Hi, I'd like you to take on a wheeled inspection robot with a pan-tilt camera head. Grid companies still send people round outdoor substations to read meters and look for hot joints, and they want that done daily, rain or not. We'd sell about 100 a year. Aim for a build cost of 22,000 euros with sensors. We're a sheet-metal and milling shop: I can pay for two injection moulds at most, and two fitters do all the assembly.

It patrols gravel and concrete at 3 km/h or better for 8 hours, to IP55. Driving straight, it goes through a hut door 700 mm wide and 1,100 high onto a floor 1,100 long. It must turn round in a 2.5 m lane, stand on a 20 degree ramp with the power off, clear a 60 mm stone, keep every wheel down over a 15 mm dip, and stop short of people and open trenches. Keep it under 80 kg. Nothing may break if someone shoves the head with 200 N, if it drives into a wall with 300 N, or if a kerb puts 555 N into one wheel. The lenses need to be at least 700 mm up, see all round and from 25 degrees down to 80 up, and come back to a gauge within 0.3 degrees. Rain on the zoom camera's window can't end a patrol.

Some things are fixed. The battery is our 36 V, 50 Ah slide-in pack, 226 x 160 x 164 mm and 11 kg, and one person must be able to swap it with the robot on its wheels. The zoom camera is 50 x 60 x 125 mm, the thermal imager slightly smaller, and the lidar is 103 mm across. The hut's three charging contacts sit 288, 310 and 332 mm above the floor, and the robot may park 40 mm off line.

**Design reasoning**

I start with the numbers that size the running gear. I allow 70 kg, so each wheel stands on 70 x 9.81 / 4 = 172 N. The 20 degree ramp pulls with 70 x 9.81 x sin 20 = 235 N. A shove of 200 N at lens height is the worst load on the upper works, and the kerb's 555 N is the largest on a wheel.

**The battery sets the chassis**

The pack has to come out sideways between the wheels. It is 160 mm wide, so with 280 mm tyres the wheelbase must exceed 440. I take 450, which leaves 5 mm on each side. Its 226 mm length, with rubber buffers behind it, sets the tub's width at 238. The pack runs on two acetal rails and plugs into a floating socket as it slides home. The hatch is wider than the gap between the tyres at hub height, so it is lifted 100 mm to where the gap is wide enough.

The tub is 5052 sheet, laser cut, folded and welded: a 3 mm pan between 6 mm sides. The sides are thick enough to take M5 threads and carry the suspension. This suits our own shop and needs no tooling.

**Turning in 2.5 m**

Skid steering is simplest. Dragging four tyres sideways at a friction of 0.8 takes about 4 x 138 N x 0.225 m = 124 N m, or some 16 N m at every wheel, at each corner of an 8 hour patrol. It also digs up gravel. Steering only the front wheels to 30 degrees puts the outer tyre on a circle of about 2.8 m, which fails the lane. So both axles steer, against each other, and the circle falls to about 2.0 m.

On each axle a worm gearmotor turns a V-shaped crank. Two bronze links move a plain slide rack for each wheel, the inner one about twice as far as the outer: 30.5 and 14 degrees at full lock. With its 27 mm offset and the twist of its 86 mm wide tyre, turning a standing wheel takes about 0.8 x 172 x 0.041 = 5.6 N m at the kingpin. Through the 44 mm steering arms and the 26 mm crank that comes to about 6.7 N m for both wheels before friction. The motor is rated at 8, so steering at a standstill is to be tested.

**Drives and springs**

Hub motors would put brakes and windings out in the wet and add unsprung mass. I stand four 200 W servomotors inside the tub on 40:1 right-angle gearboxes. At 3,000 rpm the wheels turn at 75 rpm, which is 1.1 m/s. If the downhill pair does all the work on the ramp, each wheel needs 235 x 0.14 / 2 = 16.5 N m against 22 rated. Motor brakes of 0.5 N m give 20 N m at the wheel, so the downhill pair alone holds 286 N.

A rigid chassis lifts a wheel over a dip, and a pivoting beam axle would carry two 2.5 kg gearmotors unsprung. I use equal-length upper and lower arms, milled from 6061, with a coil-over. They give about 20 mm of travel each way. A telescopic half-shaft with a constant-velocity joint at the kingpin follows both steering and travel. Each hub runs in two 6004 bearings. The inner one sees about 555 x 22 / 14 = 870 N from the kerb, which is modest for that size. A kerb that pushes sideways makes 555 x 140 / 14 = 5,550 N, above the static rating of 5,000, so the bearings must stand further apart.

**A head that can be shoved**

The cameras sit in two pods, one on each side of a central housing, so they nearly balance about the tilt axis. A 0.26 N m stepper with only a 2:1 belt gives 0.52 N m, and nothing holds the pods when the power goes, so a 48:1 worm follows the belt. I rate the pair at 4 N m, and the worm should hold its aim without a brake. At its lead angle of 4.8 degrees that takes friction above 0.08, which is to be tested. Pan and tilt use the same drive unit, which saves a second set of parts.

A 200 N shove on a pod, 112 mm from the pan axis, makes 22 N m. That could wreck a worm wheel, so each wheel sits on a tolerance ring that slips at 10 N m. The encoder ring is bonded to the shaft itself, so the aim is still known afterwards. A slip ring lets the head turn endlessly. A small motor wipes the zoom window.

Head and pods are sawn from 6063 extrusion and closed with milled plates on gaskets. The mast is milled from 6061 plate, with its cable channels in the legs. The shove stresses the legs beside its window to less than 4 MPa.

**Where the two moulds go**

Nose and tail are one ASA moulding used at both ends, and so are the two bumpers. That makes 200 of each a year from two moulds. The bonnet is too big to print sensibly and has no mould left, so it is vacuum formed in ABS in two halves that meet behind the mast. The small panels that differ from end to end are printed in PA12. Over each bumper a folded steel bracket leads a knock straight into the tub.

Three copper strips on the tail meet the hut's contacts. They are 120 mm long, so parking 40 mm off line still connects. They lie 24 mm behind the tail's safety edge, so the buyer must say how far the contacts stand out.

**Seeing holes and people**

Lidar and ultrasonic sensors watch for people. Laser sensors under the bumpers meet the ground in the wheels' tracks, 395 mm ahead of the axle, but only while the robot drives straight. At half a g the robot brakes from 1.1 m/s in 0.12 m, and reaction time brings that to about 0.18. If the way is not clearly free it creeps at 0.1 m/s. It should then stop in 7 mm, and the bumper's safety edge has 8 left once its contact closes: close enough to need a test. The edge and the stop button cut all the drives, and the brakes close.

**Leads, assembly and service**

Three leads climb one mast leg and part there at M8 plugs, behind a cover. The head therefore lifts off after that cover, one set screw and three plugs. A door in the back of the head reaches its circuit board. The tail's charging leads have their own plug, and its lamp lead unplugs at the control board, so the tail also comes off whole.

The fitters build the tub with drives and steering first, then the corners. The deck follows with its electronics already mounted, then the sensor bridge with mast and lidar, the head, the ends and the covers. Wheels and battery follow, and the hatch and side panels close the robot.

**Check against the brief**

- Door and floor: met. Width is 615 mm over the wheel bolts and 625 with the springs fully compressed. Height is 885 with the cameras level and about 945 at the worst tilt and droop. Length is 914, so the floor leaves 186 for the longer wheelbase, and the door 75 for any wider track. At full lock the tyres span about 700, so it must enter straight.
- Speed: met by gearing on a free way, 1.1 m/s, which is 4 km/h. The average with creeping must be worked out.
- Eight hours: to be tested. The pack allows 1,800 / 8 = 225 W on average. Computer, network, sensors and cameras take about 56, the released brakes some 24, and gravel decides most of the rest.
- Turning: met as drawn, about 2.0 m. In proportion, a 0.516 m wheelbase makes 2.0 x 0.516 / 0.45 = 2.3 m, so the final one must be checked against the lane.
- Ramp: brake torque suffices, 286 N against 235; grip on wet concrete is to be tested.
- Stone: met, 75 mm under the kingpin bolts.
- Dip: met, 20 mm of droop.
- Mass: about 70 kg estimated; to be weighed.
- Lens height and view: met. The lens is at 817 mm when level and about 750 at its lowest, tilted right down with the springs compressed. Tilt runs from -32 to 92 degrees, and pan is endless.
- Aim within 0.3 degrees: to be tested. Worm play is 0.04 mm on a 24 mm radius, or 0.1 degrees.
- Shove, wall and kerb: to be tested for strength, the kerb once the hub bearings are moved. A 200 N push along the robot also tips it, since 70 x 9.81 x 0.225 / 0.817 = 189 N is enough, so the shove is not met. For a push at the head's top, 0.885 m up, the wheelbase must grow well past 2 x 200 x 0.885 / (70 x 9.81) = 0.516 m, and the turning circle with it; how far, and whether the track must follow, has to be worked out with the springs leaning.
- People: not met, since the tyres have no safety edge; lidar and ultrasonics are still to be tested.
- Trenches: not met in a turn. At full lock the inner tyre runs on a radius of 422 mm, while its laser meets the ground on one of 715. Driving straight is to be tested.
- IP55, rain on the window: to be tested.
- Battery and charging contacts: met by layout for the swap and the 40 mm, but the contacts' reach is open, the strips' height must be set within 6 mm, and the wheels must stand straight for the swap. The worms lock the steering if the pack dies in a turn. At full lock a tyre can leave only 225 - 156 = 69 mm for the pack's half width of 80, and the swap is then not met. So the longer wheelbase must also let hatch and pack out at full lock: half the hatch and a turned tyre's reach make 2 x (99 + 156) = 510 mm.
- Cost: not costed; it must be, against 22,000 euros, before release. Whether two fitters can build 100 a year isn't shown until a first build is timed. The shared mouldings, the repeated drive unit and the four near-identical corners serve it.

Two weak spots can't stay. The safety edge covers only 240 mm of the width, so the tyres rely on lidar and ultrasonics. At each end it must reach from tyre to tyre, and each tyre needs an edge of its own that turns with it, since at full lock the inner tyre cuts inside the bumper's path. These must meet a foot first, yet clear the 60 mm stone and the 700 mm door. The ground lasers miss a turned tyre's path, so each tyre also needs one that turns with it and looks close ahead, and in a turn the robot must creep.

Others stay open. The brake release needs a live battery, so it must get an outside 24 V feed. The worm wheels need a special hob, which belongs in the costing. The tilt stop screws hold by only 4 mm of thread, so they are set lightly with thread locker; their hold under the shove must be worked out.

I won't release the model below for building until its wheelbase, hub bearings, brake release, safety edges and ground lasers are put right.

design.py (build123d, millimetres) builds the pieces and their assembly, and ends with product, the parts list, where each made piece names the folder of its shop programs. Its other words: bodies: what moves as one, the first standing still; joins: how the copies of a body hold; joints: a tree, each at 0 in the pose drawn; stops: copies that meet at the end of a range; loops: pins that close a linkage; couples: gears, screws, belts and cables; rolls: how it runs on the floor; springs: their two ends; cables: drawn only; order: each copy with the way it comes from, and how far; show: about six seconds of the product at work; along: threaded on before the wire is fixed; yearly: how many are made in a year; spec: the ratings, loads, sizes and flows of such a product; drives: what moves each axis; tools: tool points with their payload. Part 1 of 7:

FILE: design.py
"""Wheeled substation inspection robot: four driven, steered and sprung wheels, a lidar, and two camera pods on a pan-tilt head."""
import functools
import math

from build123d import *


# Threads: pitch and clearance hole
PITCH = {1.6: 0.35, 2: 0.4, 2.5: 0.45, 3: 0.5, 4: 0.7, 5: 0.8, 6: 1.0, 8: 1.25}
CLEAR = {1.6: 1.8, 2: 2.4, 2.5: 2.9, 3: 3.4, 4: 4.5, 5: 5.5, 6: 6.6, 8: 9.0}
LEAD_IN, BEARING_FIT = 0.5, 0.01  # bearing seats are k5 to m5 on shafts
HUB_SEAT, HEAD_SEAT, WORM_SEAT = 42 - 0.02, 37 - 0.02, 19 - 0.01  # and N7 in housings, for bearings 6004, 6805 and 698
FOAM_T, FOAM_GAP, GASKET_T, GASKET_GAP = 3, 2, 1, 0.8  # foam is squeezed by a third and sheet rubber by a fifth
CLINCH = {4: (5.4, 7.9), 5: (6.4, 8.7)}  # self-clinching nuts: hole and body
SEAL_WASHER, SEAL_WASHER_T = {4: 10, 5: 12}, 1  # bonded washers, under the screws that pass a wall in a plain hole
BREATHER_M, BREATHER_L, TUB_BREATHER_Z, HEAD_BREATHER_Y = 8, 6, 300, 45  # membrane vents, so that cooling draws no water in

# Wheels
WHEELBASE, TRACK = 450, 526
TYRE_D, TYRE_W, TREAD_PITCHES, TREAD_DEPTH = 280, 86, 72, 2.5
AXLE_Z = TYRE_D / 2
BEAD_D, RIM_LIP_D, RIM_W, RIM_WALL = 203, 215, 82, 3  # 8 inch bead seat
WHEEL_FACE_X, WHEEL_DISC, WHEEL_PILOT, WHEEL_PCD, SPOKES = 299, 5, 30, 50, 6

# Chassis
CHASSIS_W, CHASSIS_L, CHASSIS_Z, CHASSIS_TOP = 238, 610, 116, 335
SIDE_T, SIDE_BEND, SIDE_FLANGE, PAN_T = 6, 9, 42, 3
WELD_STEP = 2  # the side plates end above the pan's underside: the floor's welds lie outside, in this open corner
WALL_X, WALL_IN = CHASSIS_W / 2, CHASSIS_W / 2 - SIDE_T
END_Y, PLATE_TOP = CHASSIS_L / 2, CHASSIS_TOP - FOAM_GAP
HATCH_T, HATCH_HALF, HATCH_Z, HATCH_LEDGE = 4, 83, (134, 302), 16  # battery hatch in the side, between the wheels
HATCH_X = WALL_X + GASKET_GAP
HATCH_SCREWS = [(s * y, z) for s in (-1, 1) for y, z in ((74, 126), (91, 205), (91, 295))] + [(0, 126), (0, 310)]
FRONT_SCREW = (32, 147)
DECK_T, DECK_BEND, DECK_NOTCH = 4, 5, (165, 283)
DECK_Z = CHASSIS_TOP + DECK_T
DECK_SCREWS = [(s * 150, y) for s in (-1, 1) for y in (-285, -80, 80, 285)]
BRIDGE_W, BRIDGE_T, BRIDGE_FOOT, BRIDGE_Z, BRIDGE_Y = 160, 4, 30, 440, (-END_Y, 30)
BRIDGE_SCREWS = [(s * 100, y) for s in (-1, 1) for y in (-290, -140, -5)]
END_BRACKET_W, END_BRACKET_T, END_BRACKET_Y, END_BRACKET_TOP, END_FACE_W = 172, 2, 394, 368, 152
END_FOOT_Z, END_FOOT_X = (272, 330), 112
END_SCREWS = [(s * x, z) for s in (-1, 1) for x, z in ((98, 282), (98, 320), (55, 199))]
BUMPER_SCREWS, BUMPER_GATE = [(x, -372) for x in (-55, -19, 19, 55)], (0, -375)

# Ground and obstacle sensors, at each end of a bumper
SENSOR_AT, SENSOR_T, SENSOR_SCREW_X = (104, -370), 2, 9
PIT_SENSOR, PIT_HOLES, PIT_FOOT, PIT_TONGUE = (31, 21, 11), 25.4, (7, -9), 25
PIT_YAW, PIT_DIP = 32, 35  # the beam meets the ground in the wheel's track, 395 ahead of the axle; the robot stops in 180
SONAR_D, SONAR_Y, SONAR_Z, SONAR_L, SONAR_BRACKET_W = 16, -14, 48, 32, 26
BUMPER_NOTCH, EDGE_HALF, EDGE_T, EDGE_Z = (85, 101, 200), 120, 15, (188.5, 200.5)  # the notch passes the leads; the safety edge covers it
# The robot runs at 1.1 m/s only while lidar and obstacle sensors see its whole width free for 600; otherwise it creeps at 0.1 m/s.
# From that it stops in 7, and the edge gives 11, of which the first 3 close its contact

# Suspension: x outward and z up, about one axle
PIVOT_X, LOWER_Z, UPPER_Z, PIVOT_D = 136, 128, 238, 8
KINGPIN_X, ARM_DROP, ARM_R, ARM_END_X, SWING = 236, 35, 8.5, 212, 12
LOWER_BALL_Z, UPPER_BALL_Z = LOWER_Z - ARM_DROP, UPPER_Z - ARM_DROP
LOWER_ARM_W, LOWER_FORK, UPPER_ARM_W, END_PLAY = 67, 49, 24, 0.2
BRACKET_W, BRACKET_T, BRACKET_Z, LUG_GAP, LUG_R = 66, 7, (117, 250), 26.4, 8
BRACKET_SCREWS = [(s * 20, 216) for s in (-1, 1)]
BUSH_D, BUSH_L, BUSH_FLANGE, BUSH_FLANGE_T = 10, 10, 15, 1
PIN_HEAD, PIN_HEAD_T, CLIP_GROOVE, CLIP_T = 11, 2, 6, 0.7
EYE_X, EYE_Z, SHOCK_Y, SHOCK_EYE_W = 214, 89, 40, 13.6
SHOCK_L = math.hypot(EYE_X - PIVOT_X, UPPER_Z - EYE_Z)
SPRING_D, SPRING_WIRE, SPRING_COILS, SPRING_SEAT, SPRING_FITTED, SPRING_FREE = 30, 4.5, 13, 54, 94, 110
SEAT_RIM, SEAT_NOTCHES, SEAT_NOTCH_D, SEAT_NOTCH_H, EYE_SHANK, EYE_NUT = 7, 12, 4, 4, 30, 5.2
SPACER_T, KINGPIN_SPACER = 2, 4
SWIVEL_D, SWIVEL_W, SWIVEL_BALL_W, SWIVEL_SHOULDER = 19, 6, 11, 17  # spherical plain bearing ISO 12240-1 G, bore 8
ARM_NOSE_W, ARM_NOSE_T = 26, 10
UPRIGHT_X, BARREL_X, BARREL_D, POST_W, POST_H, LOWER_POST_H = 225, (265, 291), 54, 22, 19, 16
STUB_D, STUB_END_D, STUB_FLANGE_D, STUB_FLANGE_T = 20, 14, 64, 6.5

# Wheel drives
DRIVE_Z, GEARBOX_PILOT, GEARBOX_PCD, GEARBOX_SHAFT = 150, 40, 52, 14
GEARBOX_HOLES = [(GEARBOX_PCD / 2 * a, DRIVE_Z + GEARBOX_PCD / 2 * b) for a, b in ((1, 0), (0, 1), (-1, 0), (0, -1))]
JOINT_X, JOINT_D, YOKE_L, YOKE_THROAT, YOKE_EAR, TRUNNION = 154, 22, 26, 10, 5.5, 6
BELL_D, BELL_THROAT, CAGE_D, RACE_D = 36, 15, 28, 22
DRIVE_HEX, YOKE_PIN, CROSS_PIN = 12, 21, 4  # the hexagons drive, the pins only retain

# Steering
STEER_ARM, TIE_OUT_X, TIE_OUT_Z, TIE_IN_X, TIE_TILT = 44, 230, 171, 152, 19
PAD_D, PAD_TILT, TIE_NECK = 26, 22, 9  # the outer rod end stands in the middle of its tilt, over all lock and travel
RACK_Z = TIE_OUT_Z + round((TIE_OUT_X - TIE_IN_X) * math.tan(math.radians(TIE_TILT)))
TIE_L = math.hypot(TIE_OUT_X - TIE_IN_X, RACK_Z - TIE_OUT_Z)
RACK_D, RACK_Y, RACK_END, RACK_FLAT = 16, 52, 9, 11
# A V crank draws the inner wheel's rack twice as far as it pushes the outer wheel's. With the axles steered against each other,
# all four wheels roll about one centre within 1.2 degrees: 30.5 inside and 14 outside at full lock, on a radius of 620
CRANK_R, CRANK_V, CRANK_Y, CRANK_LOCK, CRANK_T = 26, 30, 70, 47, 11
LINK_L, LINK_W, LINK_T, LINK_PIN, LINK_SHOULDER = 36, 16, 9.8, 8, 10
GUIDE_D, GUIDE_L, GUIDE_FLANGE, GUIDE_FLANGE_T, GUIDE_PCD = 24, 42, 42, 10, 33
STEER_SHELF_Z, STEER_SHELF_Y, STEER_SHELF_T, STEER_SHELF_LEG = 221, (40, 92), 4, 38
SHELF_SHIM = 1.5  # the shelf bears on one side plate; a shim of 1, 1.5 or 2 fills the gap at the other
STEER_SHELF_SCREWS = [(y, STEER_SHELF_Z + 27) for y in (52, 80)]
STEER_MOTOR_HOLES = [(x, CRANK_Y + y) for x in (-11, 31) for y in (-14, 14)]

# Shell: the nose as seen from the front, x across and z up
SHELL_W, BELT_Z, SHELL_Y, CHIN_Z, RIM_Z, SHELL_WALL = 436, 379, 290, 214, 413, 4
NOSE_ROWS = [(CHIN_Z, -412, 800), (344, -428, 800), (BELT_Z, -432, 800), (432, -392, 520)]  # height, front, radius in plan
BELT_CORNERS = [(116, -424, BELT_Z), (180, -372, BELT_Z), (SHELL_W / 2, -SHELL_Y, BELT_Z)]
NOSE_FACETS = [(BELT_CORNERS[0], BELT_CORNERS[1], (112, -404, CHIN_Z)), (BELT_CORNERS[1], BELT_CORNERS[2], (171, -363, 264)), ((171, -363, 264), (183, -337, 264), (152, -371, CHIN_Z)),
               (BELT_CORNERS[1], BELT_CORNERS[0], (108, -386, 421)), (BELT_CORNERS[2], BELT_CORNERS[1], (198, -SHELL_Y, RIM_Z))]
NOSE_ARCH = [(-350, CHIN_Z - 5), (-334, 266), (-SHELL_Y, BELT_Z)]  # rear edge, y and z
NOSE_CROWN, MOULD_DRAFT, INLAY, SEAM, BROW_DEPTH, WELL_D = 426, 1, 2, 0.3, 1.2, 9.5
SHELL_OPENING = (-66, 66, 277, 343)
SHELL_FILLET, PAD_FILLET, BUMPER_FILLET = 2, 1.5, 1.5  # inside corners are rounded with half the wall
FACE_PANEL = [(83, 236), (83, 243), (95, 243), (95, 321), (118, 321), (119, 374)]
PANEL_FLUTE, PANEL_BEAD, PANEL_RELIEF = [(66, 343), (80, 343), (82, 238), (79, 238)], (-112, 112, 371, 373.5), 0.6
VENT_MOUTH = [(81, 243), (80, 333), (121, 339), (137, 270), (101, 236)]
VENT_THROAT = [(94, 245), (93, 320), (117, 320), (127, 272), (99, 244)]
CHEEK_RIB = [(157, 354), (147, 338), (160, 268), (170, 266)]
DAY_LAMP = [(175, 408), (162, 407), (157, 396), (151, 392), (98, 391), (110, 384), (160, 385), (167, 390)]
HEAD_LAMP = [(160, 407), (155, 397), (150, 394), (97, 393), (84, 396), (76, 409), (104, 409)]
FANG_LAMP = [(165.5, 260), (167, 260), (149, 218), (122, 218), (122, 219)]  # both points end in a land
LED_D, LED_BACK = 4, 16
BROW_TRIM = [(0, 415), (55, 414), (104, 412), (104, 418), (55, 421), (0, 422)]
BROW = [(79, 383), (76, 394), (68, 405), (35, 408)]
PANEL_SCREWS = [(s * 49, z) for s in (-1, 1) for z in (263, 357)]
WINGLET = [(184, RIM_Z - 12), (200, RIM_Z - 12), (203, 439), (183, 439)]
BUMPER_ROWS = [(188, 442, 122, 157), (201, 441.5, 121.5, 156.5), (CHIN_Z, 424, 116, 155)]  # height, front, half width at the corner and at the end
BUMPER_DISH, BUMPER_DISH_DEPTH = [(57, 202), (63, CHIN_Z + 1)], 1.2
BUMPER_BACK, BUMPER_WALL, BUMPER_RIBS = 350, 3, (-140, -78, -38, 0, 38, 78, 140)
BUMPER_INSETS = [(1.15, 0), (1.15, 0.4), (1.7, 0)]  # inside, each row lies so many walls back and down: the slope keeps its full wall to the knee
STRIP_L, STRIP_W, STRIP_T, STRIP_Z, STRIP_Y = 120, 12, 3, (288, 310, 332), 430  # charging strips
STRIP_PAD, STRIP_SLEEVE_D, LUG_T, LUG_L = 14, 6, 0.8, 16  # brass sleeves carry the current and the screws' load through the panel
TAIL_HOLE, INLET_AT, INLET_M, INLET_L, INLET_PLUG = 30, (-50, 305), 16, 14, (16, 42)  # the tail's leads plug into an M12 power socket in the tub's rear wall
SIDE_PANEL_T, SIDE_LEAN, SIDE_HEM_Z, ARCH_Z, ARCH_Y = 2, 15, 232, 322, (85, 130)
SIDE_SCREW_Y, SIDE_SCREW_DOWN = (-240, 0, 240), 21

# Bonnet
BONNET_WALL, BONNET_R = 3, 7  # 4 mm sheet as formed
BONNET_PLAN = [(0, -393), (60, -390), (110, -379), (160, -344), (195, -SHELL_Y)]
BONNET_X = [0, 45, 85, 108, 128, 165, 205]
BONNET_ROWS = {-400: (432, 431, 429, 426, 422, 415, 405), -345: (448, 447, 446, 445, 440, 432, 420), -270: (454, 454, 454, 454, 448, 441, 428), -150: (463, 463, 464, 464, 456, 447, 433),
               -20: (468, 468, 469, 469, 459, 450, 436), 130: (467, 467, 468, 467, 457, 448, 434), 270: (458, 458, 457, 455, 448, 440, 427), 400: (432, 431, 429, 426, 422, 415, 405)}
BONNET_LIP = [(RIM_Z, 0), (423, 0.8), (480, 44)]  # height and inset of the skirt
ANTENNA_X, ANTENNA_Y, ANTENNA_Z, ANTENNA_TOP = 140, 190, 456, 668
STOP_Y, STOP_Z, POST_X, POST_D = 268, 462, 45, 12
RELEASE_X, RELEASE_D, RELEASE_L = 27.5, 12, 20  # the button that frees the brakes
PANEL_W, PANEL_BACK, PANEL_T, PANEL_GAP, PANEL_RIB_Z = 152, 30, 4, 1.5, 455
PANEL_POST_D, PANEL_POST_X, PANEL_POST_Y, PANEL_TAPE_W, PANEL_TAPE_T = 15, 52, (-195, -90), 6, 2
PANEL_POSTS = [(s * PANEL_POST_X, y) for s in (-1, 1) for y in PANEL_POST_Y]
MOUNT_HOLE, MOUNT_SEAT_D = 20, 28  # the bonnet's rubber mounts, squeezed between its seat and the deck panel
BONNET_SEAT_WEB, BONNET_SEAT_SCREWS = (12, 6), [(0, y) for y in PANEL_POST_Y]
SEAM_GAP, SEAM_STRIP_W, SEAM_STRIP_T, RIM_TAPE_X = 1, 10, 1.5, (187, 196)
BONNET_SEAM, BOW_HALF, BOW_Y, BOW_SCREWS = 17, 150, (5, 30), [(-40, 23.5), (40, 23.5)]  # the bonnet parts behind the mast, on a bow
LIDAR_Y, LIDAR_Z, LIDAR_D, LIDAR_H, LIDAR_BAND, LIDAR_DOWELS = -270, 457, 103, 72, (10, 49), 88.9
LIDAR_PINS = {-LIDAR_DOWELS / 2: 4, LIDAR_DOWELS / 2: 3}  # place and shank of the dowel and the diamond pin
PLINTH_TOP, LIDAR_HOLE, SEAT_D, SEAT_PCD, SEAT_FLOOR = 467, 110, 100, 70, 6.3

# Mast
HEAD_Y = -20
MAST_FOOT_W, MAST_SHOULDER_W, MAST_TOP_W, MAST_SHOULDER, MAST_TOP = 127, 116, 100, 686, 703
MAST_DEPTH, MAST_EDGE, MAST_BROW, MAST_WEB = 72, 5, 17, 4
WINDOW_W, WINDOW_Z, WINDOW_R, WINDOW_BEVEL = 51, (488, 628), 5.5, 11
MAST_COVER_W, MAST_COVER_Z, MAST_COVER_T = (110, 103), (472, 671), 10
MAST_COVER_SCREWS = [(s * 45, z) for s in (-1, 1) for z in (482, 632)]
MAST_SCREWS = [(s * 52, y) for s in (-1, 1) for y in (-21, 21)]
MAST_CABLE, MAST_CHANNELS = (38, -14), [(29.5, 47, 492, 623), (29.5, 40, 605, 655), (-46, 46, 640, 666)]
CABLE_WAY, DRAIN_D = 16, 6  # a plug passes the cable ways beside the other leads; the empty channels have drains
MAST_BORE, MAST_BORE_L = 26, MAST_TOP - MAST_CHANNELS[2][2]  # from the top through the web, to the floor of the cross channel
MAST_PLUG_D, MAST_PLUG_L, MAST_PLUGS = 10, 55, [(35, -8, 563), (41.5, -14, 503), (35, -19.5, 563)]  # the head's three leads part at M8 plugs
MAST_DRAINS = [(a * MAST_CABLE[0], b * MAST_CABLE[1]) for a, b in ((1, -1), (-1, 1), (-1, -1))]

# Head
COLLAR_D, COLLAR_TOP, COLLAR_EDGE, COLLAR_PILOT, COLLAR_PCD = 61, 716, 2, 34, 47
HEAD_W, HEAD_DEPTH, HEAD_Z, HEAD_TOP, HEAD_PLATE, HEAD_R, HEAD_WALL = 112, 120, 720, 885, 5, 7, (4, 3)
HEAD_LINE_X, HEAD_LINE_W, HEAD_LINE_DEPTH = 47.5, 1.2, 0.5  # fine lines that run along the extrusion
HEAD_SCREWS = [(a * 49, b * 53) for a in (-1, 1) for b in (-1, 1)]
DOOR_HALF, DOOR_Z, DOOR_LEDGE, DOOR_T = 36, (768, 828), 10, 4  # the head board's plugs lie behind this door in the back
DOOR_SCREWS = [(s * (DOOR_HALF + DOOR_LEDGE / 2), z) for s in (-1, 1) for z in (764, 798, 832)] + [(x, z + s * DOOR_LEDGE / 2) for x in (-14, 14) for s, z in zip((-1, 1), DOOR_Z)]
TILT_Z, TILT_RANGE = 817, (-32, 92)
TILT_STOP_R, TILT_STOP_AT, TILT_STOP_HEAD = 33, 35, 10  # a screw head on the tube stands between two on the zoom pod; all are set with thread lock at 3 N m
SHAFT_D, SHOULDER_D, PAN_BORE, TILT_BORE, SHAFT_FLAT, PAN_POCKET = 25, 28, 16, 18, 12, 10
SLIDING_FIT = 0.02  # one ring of each head bearing slides: on the pan shaft the inner, in the tilt caps the outer
SEAL_D, SEAL_LEAD_D, SEAL_LEAD_L = 30, 27.5, 2.7  # a cone of 25 degrees leads each lip onto its land, ISO 6194
SLIP_RING_L, SLIP_RING_SCREWS = 30, [(-10, 0), (10, 0)]
PAN_SHAFT_Z, PAN_BEARING_Z, PAN_WHEEL_Z = (692, 765), (723, 734.5), 746
PAN_FLANGE, PAN_BARREL, PAN_PCD = 59, 43, 50
CAP_FLANGE, CAP_FLANGE_T, CAP_BARREL, CAP_PCD, TILT_BEARING_X, TILT_SHIM = 54, 2.5, 41, 47.5, 44, 1
HUB_D, HUB_T, HUB_PCD, HUB_BORE, HUB_SCREW_X, HUB_END_X = 53, 3, 42, 11, 13, 8
KEY_W, KEY_H, KEY_X, KEY_SEAT, KEYWAY = 5, 3, (22, 47), 1.9, 1.2  # a low parallel key DIN 6885-3 drives each pod
WORM_MODULE, WORM_WHEEL_TEETH, WORM_PD, WORM_L, WORM_SHAFT, WORM_END = 1, 48, 12, 18, 8, 45
WORM_CENTRES = (WORM_MODULE * WORM_WHEEL_TEETH + WORM_PD) / 2
WHEEL_D, WHEEL_W, WHEEL_HUB_D, WHEEL_HUB_L, RING_D, RING_T = 52, 8, 37, 8, 40, 4
WHEEL_EASE = 0.13  # the flanks are eased at the wheel's faces, where the grease enters
CLUTCH_D, CLUTCH_L = 27, 10  # a tolerance ring in each worm wheel slips at 10 N m; the encoder's ring stays with the shaft
CHEEK_X, CHEEK_T, CHEEK_Y, CHEEK_TOP, WORM_BEARING_W, DRIVE_FOOT, DRIVE_TOP, DRIVE_BACK = 20, 7, (-14, 26), 13, 6, 15, 10.5, 10
CHEEK_RELIEF = 1.5  # a chamfer on each cheek clears the wheel's rim
STEPPER_AT, STEPPER_HOLES, STEPPER_PILOT, PULLEY_TEETH = (5, 39.17), 31, 22, (20, 40)  # centres of a 140 mm GT2 belt
BELT_TAKE_UP, MESH_HOLE, MESH_WELL, WORM_SHIM = 1, 5, 12, 0.5  # slots tension the belt, wide holes set the worm's mesh, a shim takes up its end float
DRIVE_SCREWS, READER_SCREWS = [(-18, 18), (18, 18)], [(-5, 18), (5, 18)]
TILT_WHEEL_X = HEAD_WALL[0] - HEAD_W / 2 + DRIVE_FOOT
HEAD_BOARD, HEAD_BOARD_Y, HEAD_BOARD_RISE, ROTOR_HOLE, ROTOR_SLOT = (92, 64), 20, 40, 8, 3.5
HEAD_BOARD_HOLES = [(x, y) for x in (-41, 41) for y in (-26, 20)]
HEAD_PLUGS = {"slip ring": (0, -4), "pan encoder": (29, -27), "pan motor": (41, -14), "tilt encoder": (41, -2), "tilt motor": (41, 10), "thermal imager": (-19, 27), "zoom camera": (-6, 27), "wiper": (7, 27), "spot lamp": (20, 27)}

# Camera pods
POD_X, POD_W, POD_H, POD_R, POD_WALL, POD_BACK_LIP = 112, 96, 83, 7, 4, 0.5
POD_FRONT, POD_BACK, FACE_T, BACK_T = -85, 90, 8, 5
POD_SCREWS = [(a * 40, b * 34) for a in (-1, 1) for b in (-1, 1)]
GLASS_D, GLASS_T, GLASS_TAPE, GLASS_BEVEL, APERTURE = 46, 2, 0.5, 0.8, 38
SLED_T, SLED_W, SLED_Z, SLED_TOP, SLED_SIDE, SLED_RELIEF = 1.5, 66, -34, 36.5, 12, (8, 10)
SLED_TAIL_W, SLED_TAIL_H, SLED_TAIL_SCREWS, CAMERA_L = 44, 26, [(-12, -16), (12, -16)], 128
SLED_SCREWS, CAMERA_SCREWS = [(-28, -16), (28, -16)], [(0, 55), (0, 100)]
WIPER_AT, WIPER_L, WIPER_PARK, WIPER_SWEEP = (29, 29), 72, 4, 80
LAMP_W, LAMP_TOP_W, LAMP_H, LAMP_L, LAMP_D, LAMP_Z = 37, 19, 26, 48, 17, 13
LAMP_BEZEL_D, LAMP_BEZEL_T, LAMP_LENS_D = 20, 1, 14
LAMP_SCREW_Y, LAMP_LEAD_Y, LAMP_LEAD_HOLE = (30, 41), 19, 4.5

# Electrical units: size, then places
BATTERY, BATTERY_Z, BATTERY_GROOVE = (226, 160, 164), 136, (4, 8, 15)  # a drawer that passes between the tyres; its grooves' depth and heights
RUNNER_L, RUNNER_Y, RUNNER_TOP, RUNNER_PLAY, RUNNER_LEAD = 200, (-12, -3, 10), 31, 0.3, (15, 2.5)
RUNNER_SCREWS = [(x, -2) for x in (-75, 0, 75)]
SOCKET, SOCKET_AT, SOCKET_SCREW_X, SOCKET_GUIDE_X = (84, 24, 32), (62, 254), 26, 35  # on the far side plate; the battery plugs into it as it slides home
SOCKET_FLOAT, SOCKET_FLOOR, SOCKET_RIM, SOCKET_LIP = 0.7, 6, (2, 13), (1.5, 2)  # it floats in its frame by more than the runners' play, so it carries none of the battery's load
BUFFER_D, BUFFER_H, BUFFERS = (20, 17), 8, [(y, z) for y in (-32, 32) for z in (165, 275)]  # the hatch presses the battery 1.2 into them, with 0.9 kN
UNITS = {"Servo drive": ((56, 118, 32), [(s * 166, e * 180) for s, e in ((1, -1), (-1, -1), (-1, 1), (1, 1))]), "Computer": ((136, 180, 56), [(0, -105)]), "Inertial unit": ((40, 56, 22), [(0, -254)]),
         "Converter": ((56, 100, 34), [(166, 0)]), "Radio": ((56, 100, 26), [(-166, 0)]), "Ethernet switch": ((56, 84, 26), [(-108, 208)]), "Contactor": ((46, 66, 52), [(108, 208)])}
UNIT_EAR, UNIT_EAR_T = 12, 3
INTERCOM, SENSOR_HUB, INTERCOM_Z, SENSOR_HUB_Z, SWITCH_AT = (64, 80, 30), (36, 44, 24), 298, 242, (0, 165)
CONTROL_BOARD, CONTROL_BOARD_Y, CONTROL_BOARD_RISE = (130, 90), 92, 10
CONTROL_ROWS = {-36: ["front left drive", "front lamps", "inertial unit", "front sensors", "front steering", "head", "computer", "front right drive"],
                36: ["rear left drive", "rear steering", "rear lamps", "battery", "stop button", "rear sensors", "contactor", "rear right drive"]}
PLUG_PITCH = {y: [15 if name.endswith(("head", "sensors", "drive", "button")) else 12 for name in row] for y, row in CONTROL_ROWS.items()}  # wider above four ways
CONTROL_PLUGS = {name: ((sum(PLUG_PITCH[y][:k]) - sum(PLUG_PITCH[y][k + 1:])) / 2, y) for y, row in CONTROL_ROWS.items() for k, name in enumerate(row)} | {"radio": (-57, 0), "switch": (-57, 16), "supply": (57, 0)}
CONTROL_BOARD_HOLES = [(a * 60, b * 40) for a in (-1, 1) for b in (-1, 1)]
CASE, CASE_WALL, CASE_RIM, CASE_RIM_H, CASE_LID_T, CASE_EXIT_Z, CASE_SLOT = (164, 118, 55), 3, 6, 13, 3, 49, 8  # the control board's sealed case
CASE_SCREWS = [(a * (CASE[0] / 2 - 5.5), b * (CASE[1] / 2 - 5.5)) for a in (-1, 1) for b in (-1, 1)]
# Each lead leaves the case beside its plug, or at a place on a side wall; leads are 4 across unless listed
CASE_SIDE_EXITS = {"front left drive": (-1, -40), "front lamps": (-1, -27), "lamp return": (-1, -14), "radio": (-1, 0), "switch": (-1, 16), "rear left drive": (-1, 36),
                   "front right drive": (1, -40), "computer": (1, -27), "supply": (1, 0), "rear right drive": (1, 36)}
CASE_LEADS = {name: 4 for name in CONTROL_PLUGS} | {"supply": 6} | {name: 3 for name in ("front lamps", "lamp return", "rear lamps", "inertial unit", "battery", "contactor")}
MOTOR_X, BATTERY_PLUGS, CONTACTOR_OUTLETS = 50, (22, 0, -22), [(x, y) for y in (-20, 0, 20) for x in (-11, 11)]
GROMMETS = [(s * MOTOR_X, e * WHEELBASE / 2) for s, e in ((1, -1), (-1, -1), (-1, 1), (1, 1))] + [(0, 182)]
# Where the leads pierce the membranes in the deck, and their diameters
MOTOR_LEADS, STEERING_LEAD = [(-4.5, 0, 6), (4.5, 0, 5)], (0, 6.5, 4)
BATTERY_LEADS = [(4, 3.6, 6), (4, -3.6, 6), (-1.5, -6.8, 3)]
GROMMET_HOLE, CABLE_BUSH_D, BRIDGE_BUSH_D, BRIDGE_BUSHES = 25, 14, 18, [(MAST_CABLE[0], HEAD_Y + MAST_CABLE[1]), (0, LIDAR_Y + SEAT_PCD / 2)]

X, Y, Z = Vector(1, 0, 0), Vector(0, 1, 0), Vector(0, 0, 1)

UNIT_SIZES = {name: size for name, (size, _) in UNITS.items()} | {"Intercom": INTERCOM, "Sensor hub": SENSOR_HUB}
# The units' keyed sockets: the way each looks, and its place on that face. Each has room before it to mate an angled plug
PORT_D, PORT_L = 10, 6
PORTS = {"Servo drive": {(a, b): (Y * b, 18 * a, 19) for a in (-1, 1) for b in (-1, 1)},
         "Computer": {"supply": (X, 58, 42), "lidar": (X, 22, 42), "switch": (-X, 58, 42), "intercom": (-X, 22, 42)},  # in the bridge's windows
         "Inertial unit": {"bus": (-Y, -13, 13)},
         "Converter": {"in": (Z, -12, 10), "out": (Z, -12, 35)},
         "Radio": {"supply": (Z, 12, 35), "switch": (Z, 12, 10), "left antenna": (Z, -10, 35), "right antenna": (Z, -10, 10)},
         "Ethernet switch": {"supply": (Z, 13, 26), "computer": (Z, -13, -26), "radio": (Z, -13, 0), "thermal imager": (Z, 13, -26), "zoom camera": (Z, 13, 0), "service": (Z, -13, 26)},
         "Contactor": {"plus": (Y, -15, 31), "minus": (Y, 15, 31)} | {k: (Z, x, y) for k, (x, y) in enumerate(CONTACTOR_OUTLETS)},
         "Intercom": {"line": (Y, 21, 18)},
         "Sensor hub": {(sensor, s): (-Y * s, u, 14) for sensor, u in (("pit", -9), ("obstacle", 9)) for s in (-1, 1)} | {"edge": (Z, -9, 0), "bus": (Z, 9, 0)}}


# ---------------------------------------------------------------- Features shared by many pieces


def at(point, z_dir=Z, x_dir=None):
    """A place: its origin, where its z points and, if it matters, where its x points."""
    z_dir = Vector(z_dir).normalized()
    x_dir = Vector(x_dir or (X if abs(z_dir.X) < 0.9 else Y))
    return Location(Plane(Vector(point), x_dir - z_dir * x_dir.dot(z_dir), z_dir))


def polar(r, degrees):
    return r * math.cos(math.radians(degrees)), r * math.sin(math.radians(degrees))


def circle_of(pcd, count=4, first=45):
    return [polar(pcd / 2, first + 360 * k / count) for k in range(count)]


def both_sides(half):
    """A symmetric outline from its right half."""
    return [*half, *((-u, v) for u, v in half[::-1] if u)]


def outline(points, plane=Plane.XY):
    """A face through (u, v) corners; a third number rounds that corner."""
    face = Face(Wire.make_polygon([p[:2] for p in points]))
    for u, v, r in (p for p in points if len(p) > 2):
        face = face.fillet_2d(r, [min(face.vertices(), key=lambda c: math.hypot(c.X - u, c.Y - v))])
    return plane * face


def prism(points, plane, start, end):
    return Solid.extrude(outline(points, plane.offset(start)), plane.z_dir * (end - start))


def rectangle(u0, u1, v0, v1, r=0):
    return [(u, v, r) if r else (u, v) for u, v in ((u0, v0), (u1, v0), (u1, v1), (u0, v1))]


def turned(points):
    """A solid of revolution about z from (radius, z) corners."""
    return Solid.revolve(outline(points, Plane.XZ), 360, Axis.Z)


def rod(d, start, end):
    way = Vector(end) - Vector(start)
    return Solid.make_cylinder(d / 2, way.length, Plane(at(start, way)))


def drill(d, depth, points, into=-Z):
    add([rod(d, p, Vector(p) + into * depth) for p in points], mode=Mode.SUBTRACT)


def tap(m, depth, points, into=-Z):
    """Blind threads: the core hole runs on for two pitches and ends in the drill's point."""
    r, floor = (m - PITCH[m]) / 2, depth + 2 * PITCH[m]
    hole = turned([(0, 0), (m / 2, 0), (m / 2, depth), (r, depth), (r, floor), (0, floor + r * math.tan(math.radians(20)))])
    add([at(p, into) * hole for p in points], mode=Mode.SUBTRACT)


def countersink(m, depth, points, into=-Z):
    """Clearance holes for ISO 10642 heads, 2.24 d across."""
    r, head = CLEAR[m] / 2, 1.12 * m
    hole = turned([(0, 0), (head, 0), (r, head - r), (r, depth), (0, depth)])
    add([at(p, into) * hole for p in points], mode=Mode.SUBTRACT)


def lead_in(d, points, into=-Z, size=LEAD_IN):
    """Chamfers on the mouths of bores."""
    add([at(p, into) * Solid.make_cone(d / 2 + size, d / 2, size) for p in points], mode=Mode.SUBTRACT)


def ridges(solid, least):
    """The convex edges at which a solid's faces turn by more than so many degrees."""
    normals = {}
    for face in solid.faces():
        for edge in face.edges():
            normals.setdefault(edge, []).append(face.normal_at(edge @ 0.5))
    return [edge for edge, n in normals.items() if n[0].get_angle(n[-1]) > least and not solid.is_inside(edge @ 0.5 + (n[0] - n[-1]) * 0.1)]


def folded(path, t, r, plane=Plane.XY):
    """The section of bent sheet: path is its outer or inner face, the metal lies to the left of it, r is the inner radius."""
    points = [Vector(*p) for p in path]
    ways = [(b - a).normalized() for a, b in zip(points, points[1:])]
    left = [Z.cross(w) for w in ways]
    near, far = [tuple(path[0])], [tuple(points[0] + left[0] * t)[:2]]
    for k, p in enumerate(points[1:-1]):
        turns_left = ways[k].cross(ways[k + 1]).Z > 0
        q = p + (left[k] + left[k + 1]) * (t / (1 + left[k].dot(left[k + 1])))
        near.append((p.X, p.Y, r + t if turns_left else r))
        far.append((q.X, q.Y, r if turns_left else r + t))
    return outline([*near, tuple(path[-1]), tuple(points[-1] + left[-1] * t)[:2], *far[::-1]], plane)


# ---------------------------------------------------------------- Shell

DRAFT = math.tan(math.radians(MOULD_DRAFT))


def through(points, start=300, end=460):
    """What lies behind an outline on the nose."""
    return prism(points, Plane.XZ, start, end)


def flipped(points):
    return [(-u, v) for u, v in points[::-1]]


def grown(points, by):
    """An outline with each side moved outward."""
    corners = [Vector(*p) for p in points]
    turn = math.copysign(1, sum(a.cross(b).Z for a, b in zip(corners, corners[1:] + corners[:1])))
    out = [(b - a).normalized().cross(Z) * turn for a, b in zip(corners, corners[1:] + corners[:1])]
    return [tuple(p + (out[k - 1] + out[k]) * (by / (1 + out[k - 1].dot(out[k]))))[:2] for k, p in enumerate(corners)]


@functools.cache
def nose_body(inset=0.0):
    """The nose's outer form, or the form that lies inset under it: a bowed front between flat cheeks."""
    wires, half = [], SHELL_W / 2 + 20
    for z, front, r in NOSE_ROWS:
        y = front + inset * (1.25 if z > BELT_Z else 1.1 if z == BELT_Z else 1)
        side = y + r - math.sqrt(r * r - half * half)
        bow = Edge.make_three_point_arc((-half, side, z), (0, y, z), (half, side, z))
        wires.append(Wire([bow, *Wire.make_polygon([(half, side, z), (half, -250, z), (-half, -250, z), (-half, side, z)], close=False).edges()]))
    body = Solid.make_loft(wires, ruled=True)
    for facet in NOSE_FACETS:
        for s in (1, -1):
            a, b, c = (Vector(s * x, y, z) for x, y, z in facet)
            out = (c - a).cross(b - a).normalized() * s
            body = body.split(Plane(a - out * inset, z_dir=out), keep=Keep.BOTTOM)
    return body


def skin(points, outer, inner):
    """The layer of the nose between two insets, within an outline."""
    return (nose_body(outer) & through(points)).solid().cut(nose_body(inner))


def nose_y(x, z):
    return min(p.Y for p, _ in nose_body().find_intersection_points(Axis((x, -500, z), Y)))


def vent(s, wall=0.0):
    """The funnel of one side opening."""
    rings = [Wire.make_polygon([(s * x, y + 0.3 * (x - 80), z) for x, z in grown(points, wall)]) for points, y in ((VENT_MOUTH, -431), (VENT_THROAT, -408 - wall / 10))]
    return Solid.make_loft(rings, ruled=True)


def tapered(points, y0, y1, by=0.0):
    """A drafted prism along y that has this outline, moved outward by so much, at its rear end."""
    return Solid.make_loft([Wire.make_polygon([(x, y, z) for x, z in grown(points, by + (y1 - y) * DRAFT)]) for y in (y0, y1)], ruled=True)


def cheek_rib(s, wall=0.0):
    """The notch whose floor is the forward-facing facet on a cheek; it is rounded about its two deep corners."""
    (x0, z0), (x1, z1) = CHEEK_RIB[0], CHEEK_RIB[-1]
    a, b = (Vector(s * x, nose_y(x, z) + 0.6 + wall, z) for x, z in ((x0, z0), (x1, z1)))
    floor = Plane(a, z_dir=X.cross(b - a))
    notch = tapered([(s * x, z) for x, z in CHEEK_RIB], -440, -350, wall - 0.5).split(floor, keep=Keep.BOTTOM)
    deep = [notch.vertices().sort_by_distance((s * x, b.Y, z))[0] for x, z in CHEEK_RIB[1:3]]
    return notch.fillet(PAD_FILLET + wall, [edge for edge in notch.edges() if any(corner in deep for corner in edge.vertices())])


def cone(d, x, z, end):
    """A drafted boss or pin along y, from ahead of the nose to its end, where its diameter is d."""
    return Solid.make_cone(d / 2 + (end + 440) * DRAFT, d / 2, end + 440, Plane(at((x, -440, z), Y)))


def bonnet_plan(inset, z):
    """The bonnet's outline at one height: bowed ends and straight sides."""
    half = [Vector(x, y) for x, y in BONNET_PLAN]
    ways = [X, *((b - a).normalized() for a, b in zip(half, half[2:])), (half[-1] - half[-2]).normalized()]
    inward = [Z.cross(w) for w in ways]
    inward[-1] = (inward[-1] - X) / (1 - inward[-1].X)
    right = [p + n * inset + Z * z for p, n in zip(half, inward)]
    front = [Vector(-p.X, p.Y, z) for p in right[:0:-1]] + right
    back = [Vector(-p.X, -p.Y, z) for p in front]
    steps = list(range(len(front)))
    return Wire([Edge.make_spline(front, parameters=steps), Edge.make_line(front[-1], back[0]), Edge.make_spline(back, parameters=steps), Edge.make_line(back[-1], front[0])])


def plan_block(inset, z0, z1):
    return Solid.extrude(Face(bonnet_plan(inset, z0)), Z * (z1 - z0))


@functools.cache
def crown(inset=0.0):
    """The bonnet's top, lofted through its cross sections."""
    wires = []
    for y, heights in BONNET_ROWS.items():
        points = [Vector(x, y, z) for x, z in both_sides(list(zip(BONNET_X, heights))[::-1])]
        if inset > 0:
            top = crown().faces().filter_by(GeomType.BSPLINE).sort_by(Axis.Z)[-1]
            points = [p - Z * inset / abs(top.normal_at(p).Z) for p in points]
        else:
            points = [p - Z * inset for p in points]
        a, b = points[0], points[-1]
        under = Wire.make_polygon([b, (b.X, y, 370), (a.X, y, 370), a], close=False)
        wires.append(Wire([Edge.make_spline(points, parameters=[-p.X for p in points]), *under.edges()]))
    return Solid.make_loft(wires)


@functools.cache
def bonnet_body(inset=0.0, foot=RIM_Z):
    """The bonnet as a solid, or the room under it, with flat pads for antennas and stop button."""
    (_, low), (knee, middle), (top, high) = BONNET_LIP
    rings = [bonnet_plan(low + inset - (RIM_Z - foot) * 0.08, foot), bonnet_plan(middle + inset * 1.05, knee - inset / 3), bonnet_plan(high + inset * 1.05, top - inset / 3)]
    body = (crown(inset) & Solid.make_loft(rings, ruled=True)).solid()
    body = body.fillet(BONNET_R - inset, max(body.faces().filter_by(GeomType.BSPLINE), key=lambda f: f.area).edges())
    pad = turned([(0, -24), (42 - inset * 1.4, -24), (18 - inset * 0.4, -inset, BONNET_R - inset), (0, -inset)])
    wide = Solid.make_loft([outline(rectangle(-POST_X - r, POST_X + r, STOP_Y - r, STOP_Y + r, r - 1), Plane.XY.offset(STOP_Z - drop)).outer_wire() for r, drop in ((36 - inset * 1.4, 14), (22 - inset * 0.4, inset))], ruled=True)
    wide = wide.fillet(BONNET_R - inset, wide.faces().sort_by(Axis.Z)[-1].edges())
    return body.fuse(wide, *(Pos(s * ANTENNA_X, ANTENNA_Y, ANTENNA_Z) * pad for s in (-1, 1)))


def mast_room(gap):
    """A slot round the mast, open to the rear."""
    return rectangle(-MAST_FOOT_W / 2 - gap, MAST_FOOT_W / 2 + gap, HEAD_Y - MAST_DEPTH / 2 - gap, PANEL_BACK + 15, gap + 2)


@functools.cache
def bonnet_half(end):
    """What lies ahead of the seam (-1) or behind it (1)."""
    skin = bonnet_body().cut(bonnet_body(BONNET_WALL, RIM_Z - 5))
    return skin.split(Plane((0, BONNET_SEAM + end * SEAM_GAP / 2, 0), z_dir=Y * end), keep=Keep.TOP)


def make_bonnet():
    with BuildPart() as bonnet:
        add(bonnet_half(-1))
        add(prism(mast_room(4), Plane.XY, 430, 490), mode=Mode.SUBTRACT)
        drill(LIDAR_HOLE, 60, [(0, LIDAR_Y, 490)])
        drill(MOUNT_HOLE, 60, [(x, y, 490) for x, y in PANEL_POSTS])
    return bonnet.part


def make_rear_bonnet():
    with BuildPart() as bonnet:
        add(bonnet_half(1))
        drill(22.3, 60, [(0, STOP_Y, 490)])  # 22 mm panel button
        drill(RELEASE_D + 0.2, 60, [(RELEASE_X, STOP_Y, 490)])  # 12 mm panel button
        drill(12.5, 60, [(s * ANTENNA_X, ANTENNA_Y, 490) for s in (-1, 1)])
        drill(CLEAR[5], 60, [(s * POST_X, STOP_Y, 490) for s in (-1, 1)])
    return bonnet.part


def make_bonnet_bow():
    """A rib on the sensor bridge, with a ledge on each side of the mast, that carries both bonnets by the strip in their seam."""
    front, back = BOW_Y
    with BuildPart() as bow:
        add(prism(rectangle(-BOW_HALF, BOW_HALF, front, back), Plane.XY, BRIDGE_Z, 490))
        add(crown(BONNET_WALL + SEAM_STRIP_T), mode=Mode.INTERSECT)
        add(prism(rectangle(-MAST_FOOT_W / 2 - 4, MAST_FOOT_W / 2 + 4, front, BONNET_SEAM), Plane.XY, BRIDGE_Z, 490), mode=Mode.SUBTRACT)
        drill(8, 50, [(x, y, BRIDGE_Z + 8) for x, y in BOW_SCREWS], Z)
        drill(CLEAR[4], 8, [(x, y, BRIDGE_Z) for x, y in BOW_SCREWS], Z)
    return bow.part


def make_bonnet_seat():
    """Four sleeves on the sensor bridge: the bonnet's mounts lie on them, and the deck panel's posts pass through."""
    (wide, high), (front, back) = BONNET_SEAT_WEB, PANEL_POST_Y
    with BuildPart() as seat:
        with BuildSketch(Plane.XY.offset(BRIDGE_Z)):
            with Locations((0, (front + back) / 2)):
                Rectangle(2 * PANEL_POST_X + wide, back - front + wide)
                Rectangle(2 * PANEL_POST_X - wide, back - front - wide, mode=Mode.SUBTRACT)
        extrude(amount=high)
        add([rod(MOUNT_SEAT_D, (x, y, BRIDGE_Z), (x, y, 490)) & crown(BONNET_WALL + PANEL_GAP) for x, y in PANEL_POSTS])
        drill(PANEL_POST_D + 1, 50, [(x, y, BRIDGE_Z) for x, y in PANEL_POSTS], Z)
        drill(CLEAR[4], high, [(x, y, BRIDGE_Z) for x, y in BONNET_SEAT_SCREWS], Z)
    return seat.part


def panel_plan(inset=0.0, back=PANEL_BACK):
    half = PANEL_W / 2 - inset
    return prism([(-half, LIDAR_Y - half, half - 1), (half, LIDAR_Y - half, half - 1), (half, back, 6), (-half, back, 6)], Plane.XY, 430, 490)


def make_deck_panel():
    """The dark panel round lidar and mast: it squeezes the bonnet's mounts until its four posts stand on the bridge, and its two tails lie on the seam."""
    half, within = PANEL_W / 2, crown(-PANEL_GAP - 1)
    with BuildPart() as panel:
        add(panel_plan())
        add(crown(-PANEL_T), mode=Mode.INTERSECT)
        add(Pos(0, LIDAR_Y) * turned([(0, 440), (half - 3, 440), (half - 3, 452), (LIDAR_D / 2 + 3, PLINTH_TOP), (0, PLINTH_TOP)]))
        add(crown(-PANEL_GAP), mode=Mode.SUBTRACT)
        add([rod(PANEL_POST_D, (x, y, BRIDGE_Z), (x, y, 490)) & within for x, y in PANEL_POSTS])
        add((prism(mast_room(3.5), Plane.XY, PANEL_RIB_Z, 490) & within).solid().split(Plane.XZ.offset(1 - BONNET_SEAM), keep=Keep.TOP))  # a rib round the slot stiffens the tails
        add(prism(mast_room(0.6), Plane.XY, 430, 490), mode=Mode.SUBTRACT)
        drill(LIDAR_D + 1.2, 60, [(0, LIDAR_Y, 490)])
        drill(9, 50, [(x, y, BRIDGE_Z + 6) for x, y in PANEL_POSTS], Z)
        drill(CLEAR[4], 6, [(x, y, BRIDGE_Z) for x, y in PANEL_POSTS], Z)
    return panel.part


LAMPS = [DAY_LAMP, flipped(DAY_LAMP), FANG_LAMP, flipped(FANG_LAMP), HEAD_LAMP, flipped(HEAD_LAMP), both_sides(BROW_TRIM)]
LAMP_LEADS = [(s * x, z) for s in (1, -1) for x, z in ((135, 388), (147, 230))]
NOSE_BACK = [*NOSE_ARCH, (-SHELL_Y, 480), (-200, 480), (-200, 180), (NOSE_ARCH[0][0], 180)]

def nose_envelope(drop):
    """Between the drafted chin and the arched top, which lies so much lower."""
    def section(y):
        rise = (y - NOSE_ROWS[0][1]) * DRAFT
        side, low, half = RIM_Z - 4 - drop + rise, CHIN_Z + 1.2 - rise, SHELL_W / 2 + 5
        return Wire([Edge.make_three_point_arc((-half, y, side), (0, y, NOSE_CROWN - drop + rise), (half, y, side)), *Wire.make_polygon([(half, y, side), (half, y, low), (-half, y, low), (-half, y, side)], close=False).edges()])
    return Solid.make_loft([section(-450), section(-240)], ruled=True)


def nose_hollow(wall):
    return (nose_body(wall) & nose_envelope(wall - 1)).solid()


def nose_pads(wall):
    """What stands behind the wall round notches, funnels, screw wells and lamps."""
    pads = [pad(s, wall - 1) for pad in (cheek_rib, vent) for s in (1, -1)]
    pads += [cone(WELL_D + 2 * wall - 2, x, z, wall - SHELL_WALL - END_BRACKET_Y) for x, z in PANEL_SCREWS]
    return pads + [cone(LED_D + wall + 1, x, z, nose_y(x, z) + LED_BACK + wall - SHELL_WALL) for x, z in LAMP_LEADS]


def nose_room():
    """The hollow behind the wall, rounded in its creases and at the root of each pad, but for the funnels' low sills."""
    def corners(room, least):
        return [e for e in ridges(room, least) if e.center().Y < -SHELL_Y and CHIN_Z + SHELL_WALL < e.center().Z < RIM_Z - 12]

    def on_sill(p):
        return abs(p.X) > VENT_MOUTH[0][0] and VENT_MOUTH[4][1] < p.Z < VENT_MOUTH[3][1]

    room = nose_hollow(SHELL_WALL)
    room = room.fillet(SHELL_FILLET, corners(room, 30)).cut(*nose_pads(SHELL_WALL))
    return room.fillet(PAD_FILLET, [e for e in corners(room, 40) if e.length > SHELL_WALL and not on_sill(e.center())])


def bonnet_rebate():
    return plan_block(-0.6, RIM_Z - 12, 480)


def make_end_shell():
    """Nose and tail: a faceted moulding that draws along y, with seats for lamps and panel."""
    with BuildPart() as shell:
        add(nose_body())
        add(nose_envelope(0), mode=Mode.INTERSECT)
        add(nose_room(), mode=Mode.SUBTRACT)
        add([bonnet_rebate(), prism(NOSE_BACK, Plane.YZ, -300, 300)], mode=Mode.SUBTRACT)
        add([notch(s) for notch in (cheek_rib, vent) for s in (1, -1)], mode=Mode.SUBTRACT)
        add([through(grown(seat, SEAM)).cut(nose_body(INLAY)) for seat in [*LAMPS, both_sides(FACE_PANEL)]], mode=Mode.SUBTRACT)
        add(through(both_sides(BROW)).cut(nose_body(BROW_DEPTH)), mode=Mode.SUBTRACT)
        add(through(rectangle(*SHELL_OPENING, 6)), mode=Mode.SUBTRACT)
        add([cone(WELL_D, x, z, -END_BRACKET_Y - SHELL_WALL) for x, z in PANEL_SCREWS], mode=Mode.SUBTRACT)
        drill(CLEAR[5], SHELL_WALL, [(x, -END_BRACKET_Y, z) for x, z in PANEL_SCREWS], -Y)
        add([cone(LED_D + 0.05, x, z, nose_y(x, z) + LED_BACK) for x, z in LAMP_LEADS], mode=Mode.SUBTRACT)
    return shell.part


def make_tail_fin_right():
    with BuildPart() as fin:
        add(through(WINGLET, SHELL_Y + 1, 345))
        split(bisect_by=Plane((0, -345, RIM_Z - 12), z_dir=(0, -1, 1)), keep=Keep.BOTTOM)
        add([bonnet_rebate(), nose_body() & nose_envelope(0)], mode=Mode.SUBTRACT)
    return fin.part


def make_tail_fin_left():
    return mirror(make_tail_fin_right(), Plane.YZ)


def make_front_panel():
    with BuildPart() as panel:
        add(skin(both_sides(FACE_PANEL), 0, INLAY))
        add(skin(rectangle(*PANEL_BEAD), -PANEL_RELIEF, INLAY / 2))
        add([through(flute).cut(nose_body(PANEL_RELIEF)) for flute in (PANEL_FLUTE, flipped(PANEL_FLUTE))], mode=Mode.SUBTRACT)
        drill(WELL_D + 1.2, 60, [(x, -END_BRACKET_Y, z) for x, z in PANEL_SCREWS], -Y)
        add([vent(s) for s in (1, -1)], mode=Mode.SUBTRACT)
    return panel.part


STRIP_SCREWS = [(s * (STRIP_L / 2 - 10), z) for s in (-1, 1) for z in STRIP_Z]


def make_charging_panel():
    half = STRIP_L / 2
    with BuildPart() as panel:
        add(make_front_panel())
        add(through(rectangle(-half - 4, half + 4, STRIP_Z[0] - 9, STRIP_Z[-1] + 9, 5), STRIP_Y - STRIP_PAD, STRIP_Y))
        drill(STRIP_SLEEVE_D + 0.3, STRIP_PAD, [(x, -STRIP_Y, z) for x, z in STRIP_SCREWS], Y)
    return panel.part


def lamp_strip(points):
    with BuildPart() as strip:
        add(skin(points, -0.3, INLAY))
    return strip.part


def make_day_lamp_right():
    return lamp_strip(DAY_LAMP)


def make_day_lamp_left():
    return mirror(make_day_lamp_right(), Plane.YZ)


def make_fang_lamp_right():
    return lamp_strip(FANG_LAMP)


def make_fang_lamp_left():
    return mirror(make_fang_lamp_right(), Plane.YZ)


def make_lamp_glass_right():
    return lamp_strip(HEAD_LAMP)


def make_lamp_glass_left():
    return mirror(make_lamp_glass_right(), Plane.YZ)


def make_brow_trim():
    return lamp_strip(LAMPS[-1])


def bumper_body(inset=0.0):
    """The bumper as a solid, or the room in it."""
    wires = []
    for (height, front, corner, end), (behind, below) in zip(BUMPER_ROWS, BUMPER_INSETS):
        ahead, z = front - inset * behind, height - inset * below
        a, b, c = (corner - inset / 2, 9 - ahead, z), (end - inset, 42 - ahead - inset / 2, z), (end - inset, (CHIN_Z - z) * DRAFT - BUMPER_BACK - inset, z)
        left = [(-x, y, z) for x, y, z in (c, b, a)]
        wires.append(Wire([Edge.make_three_point_arc(left[-1], (0, -ahead, z), a), *Wire.make_polygon([a, b, c, *left], close=False).edges()]))
    return Solid.make_loft(wires, ruled=True).split(Plane.XY.offset(CHIN_Z - inset), keep=Keep.BOTTOM) if inset else Solid.make_loft(wires, ruled=True)


def under_bumper():
    """What lies below the rim of its skirt, which rises toward the ends and is notched for the sensors' leads."""
    (low, _, corner, _), (knee, _, _, end), (near, far, top) = *BUMPER_ROWS[:2], BUMPER_NOTCH
    return prism(both_sides([(near - 1, low), (near, top), (far, top), (far + 1, low), (corner, low), (end + 2, knee + 3), (200, knee + 3), (200, 150)]), Plane.XZ, 300, 480)


def make_bumper():
    low, room = BUMPER_ROWS[0][0], bumper_body(BUMPER_WALL).solid()
    room = room.fillet(BUMPER_FILLET, [e for e in ridges(room, 20) if e.center().Z > low + 1])
    with BuildPart() as bumper:
        add(bumper_body())
        ribs = [prism([(x - 0.6, low + 8), (x + 0.6, low + 8), (x + 0.95, CHIN_Z), (x - 0.95, CHIN_Z)], Plane.XZ, 340, 450) for x in BUMPER_RIBS]
        add([room.cut(*ribs), under_bumper()], mode=Mode.SUBTRACT)
        add(through(both_sides(BUMPER_DISH), 400).cut(Pos(0, BUMPER_DISH_DEPTH) * bumper_body()), mode=Mode.SUBTRACT)
        drill(CLEAR[5], BUMPER_WALL, [(x, y, CHIN_Z) for x, y in BUMPER_SCREWS])
        drill(CLEAR[3], BUMPER_WALL, [(s * (SENSOR_AT[0] + x), SENSOR_AT[1] + y, CHIN_Z) for s in (-1, 1) for x, y in circle_of(2 * SENSOR_SCREW_X, 2, PIT_YAW)])
    return bumper.part


PIT_SLOPE = Vector(0, *polar(1, 180 + PIT_DIP))
PIT_PATH = [(PIT_FOOT[0], 0), (PIT_FOOT[1], 0), tuple(Y * PIT_FOOT[1] + PIT_SLOPE * PIT_TONGUE)[1:]]
PIT_SEAT = at(Y * PIT_FOOT[1] + PIT_SLOPE * (PIT_TONGUE - PIT_SENSOR[1] / 2), X.cross(PIT_SLOPE), X) * Pos(0, 0, SENSOR_T)  # y runs along the beam
PIT_SCREWS, SENSOR_SCREWS = [(s * PIT_HOLES / 2, 0) for s in (-1, 1)], [(s * SENSOR_SCREW_X, 0) for s in (-1, 1)]


def make_pit_bracket():
    """Its foot lies under z = 0, and its tongue aims the pit sensor at the ground."""
    seat = Plane(PIT_SEAT)
    with BuildPart() as bracket:
        extrude(folded(PIT_PATH, SENSOR_T, SENSOR_T, Plane.YZ), amount=PIT_SENSOR[0] / 2 + 2, both=True)
        drill(3, SENSOR_T, [(x, y, 0) for x, y in SENSOR_SCREWS])
        drill(3, SENSOR_T, [seat.from_local_coords(p) for p in PIT_SCREWS], -seat.z_dir)
    return bracket.part


def make_obstacle_bracket():
    """It stands on the bumper and holds an obstacle sensor behind a side opening of the shell; it has holes for either hand."""
    with BuildPart() as bracket:
        extrude(folded([(SONAR_Y, SONAR_Z + SONAR_D / 2 + 4), (SONAR_Y, 0), (10, 0)], SENSOR_T, SENSOR_T, Plane.YZ), amount=SONAR_BRACKET_W / 2, both=True)
        drill(SONAR_D + 0.3, SENSOR_T, [(0, SONAR_Y, SONAR_Z)], Y)
        drill(CLEAR[3], SENSOR_T, [(*polar(x, s * PIT_YAW), 0) for x, _ in SENSOR_SCREWS for s in (-1, 1)], Z)
    return bracket.part


def side_point(down, inset=0.0):
    """x and z on the side panel's lower face, so far down from the belt line."""
    lean = math.radians(SIDE_LEAN)
    return SHELL_W / 2 - down * math.sin(lean) - inset * math.cos(lean), BELT_Z - down * math.cos(lean) + inset * math.sin(lean)


SIDE_OUT = Vector(math.cos(math.radians(SIDE_LEAN)), 0, -math.sin(math.radians(SIDE_LEAN)))
SIDE_FACE = Plane((SHELL_W / 2, 0, BELT_Z), Y, SIDE_OUT)  # u runs along the robot, v up the panel
SIDE_PATH = [side_point(BELT_Z - SIDE_HEM_Z), (SHELL_W / 2, BELT_Z), (199.2, RIM_Z - FOAM_GAP), (178, RIM_Z - FOAM_GAP)]
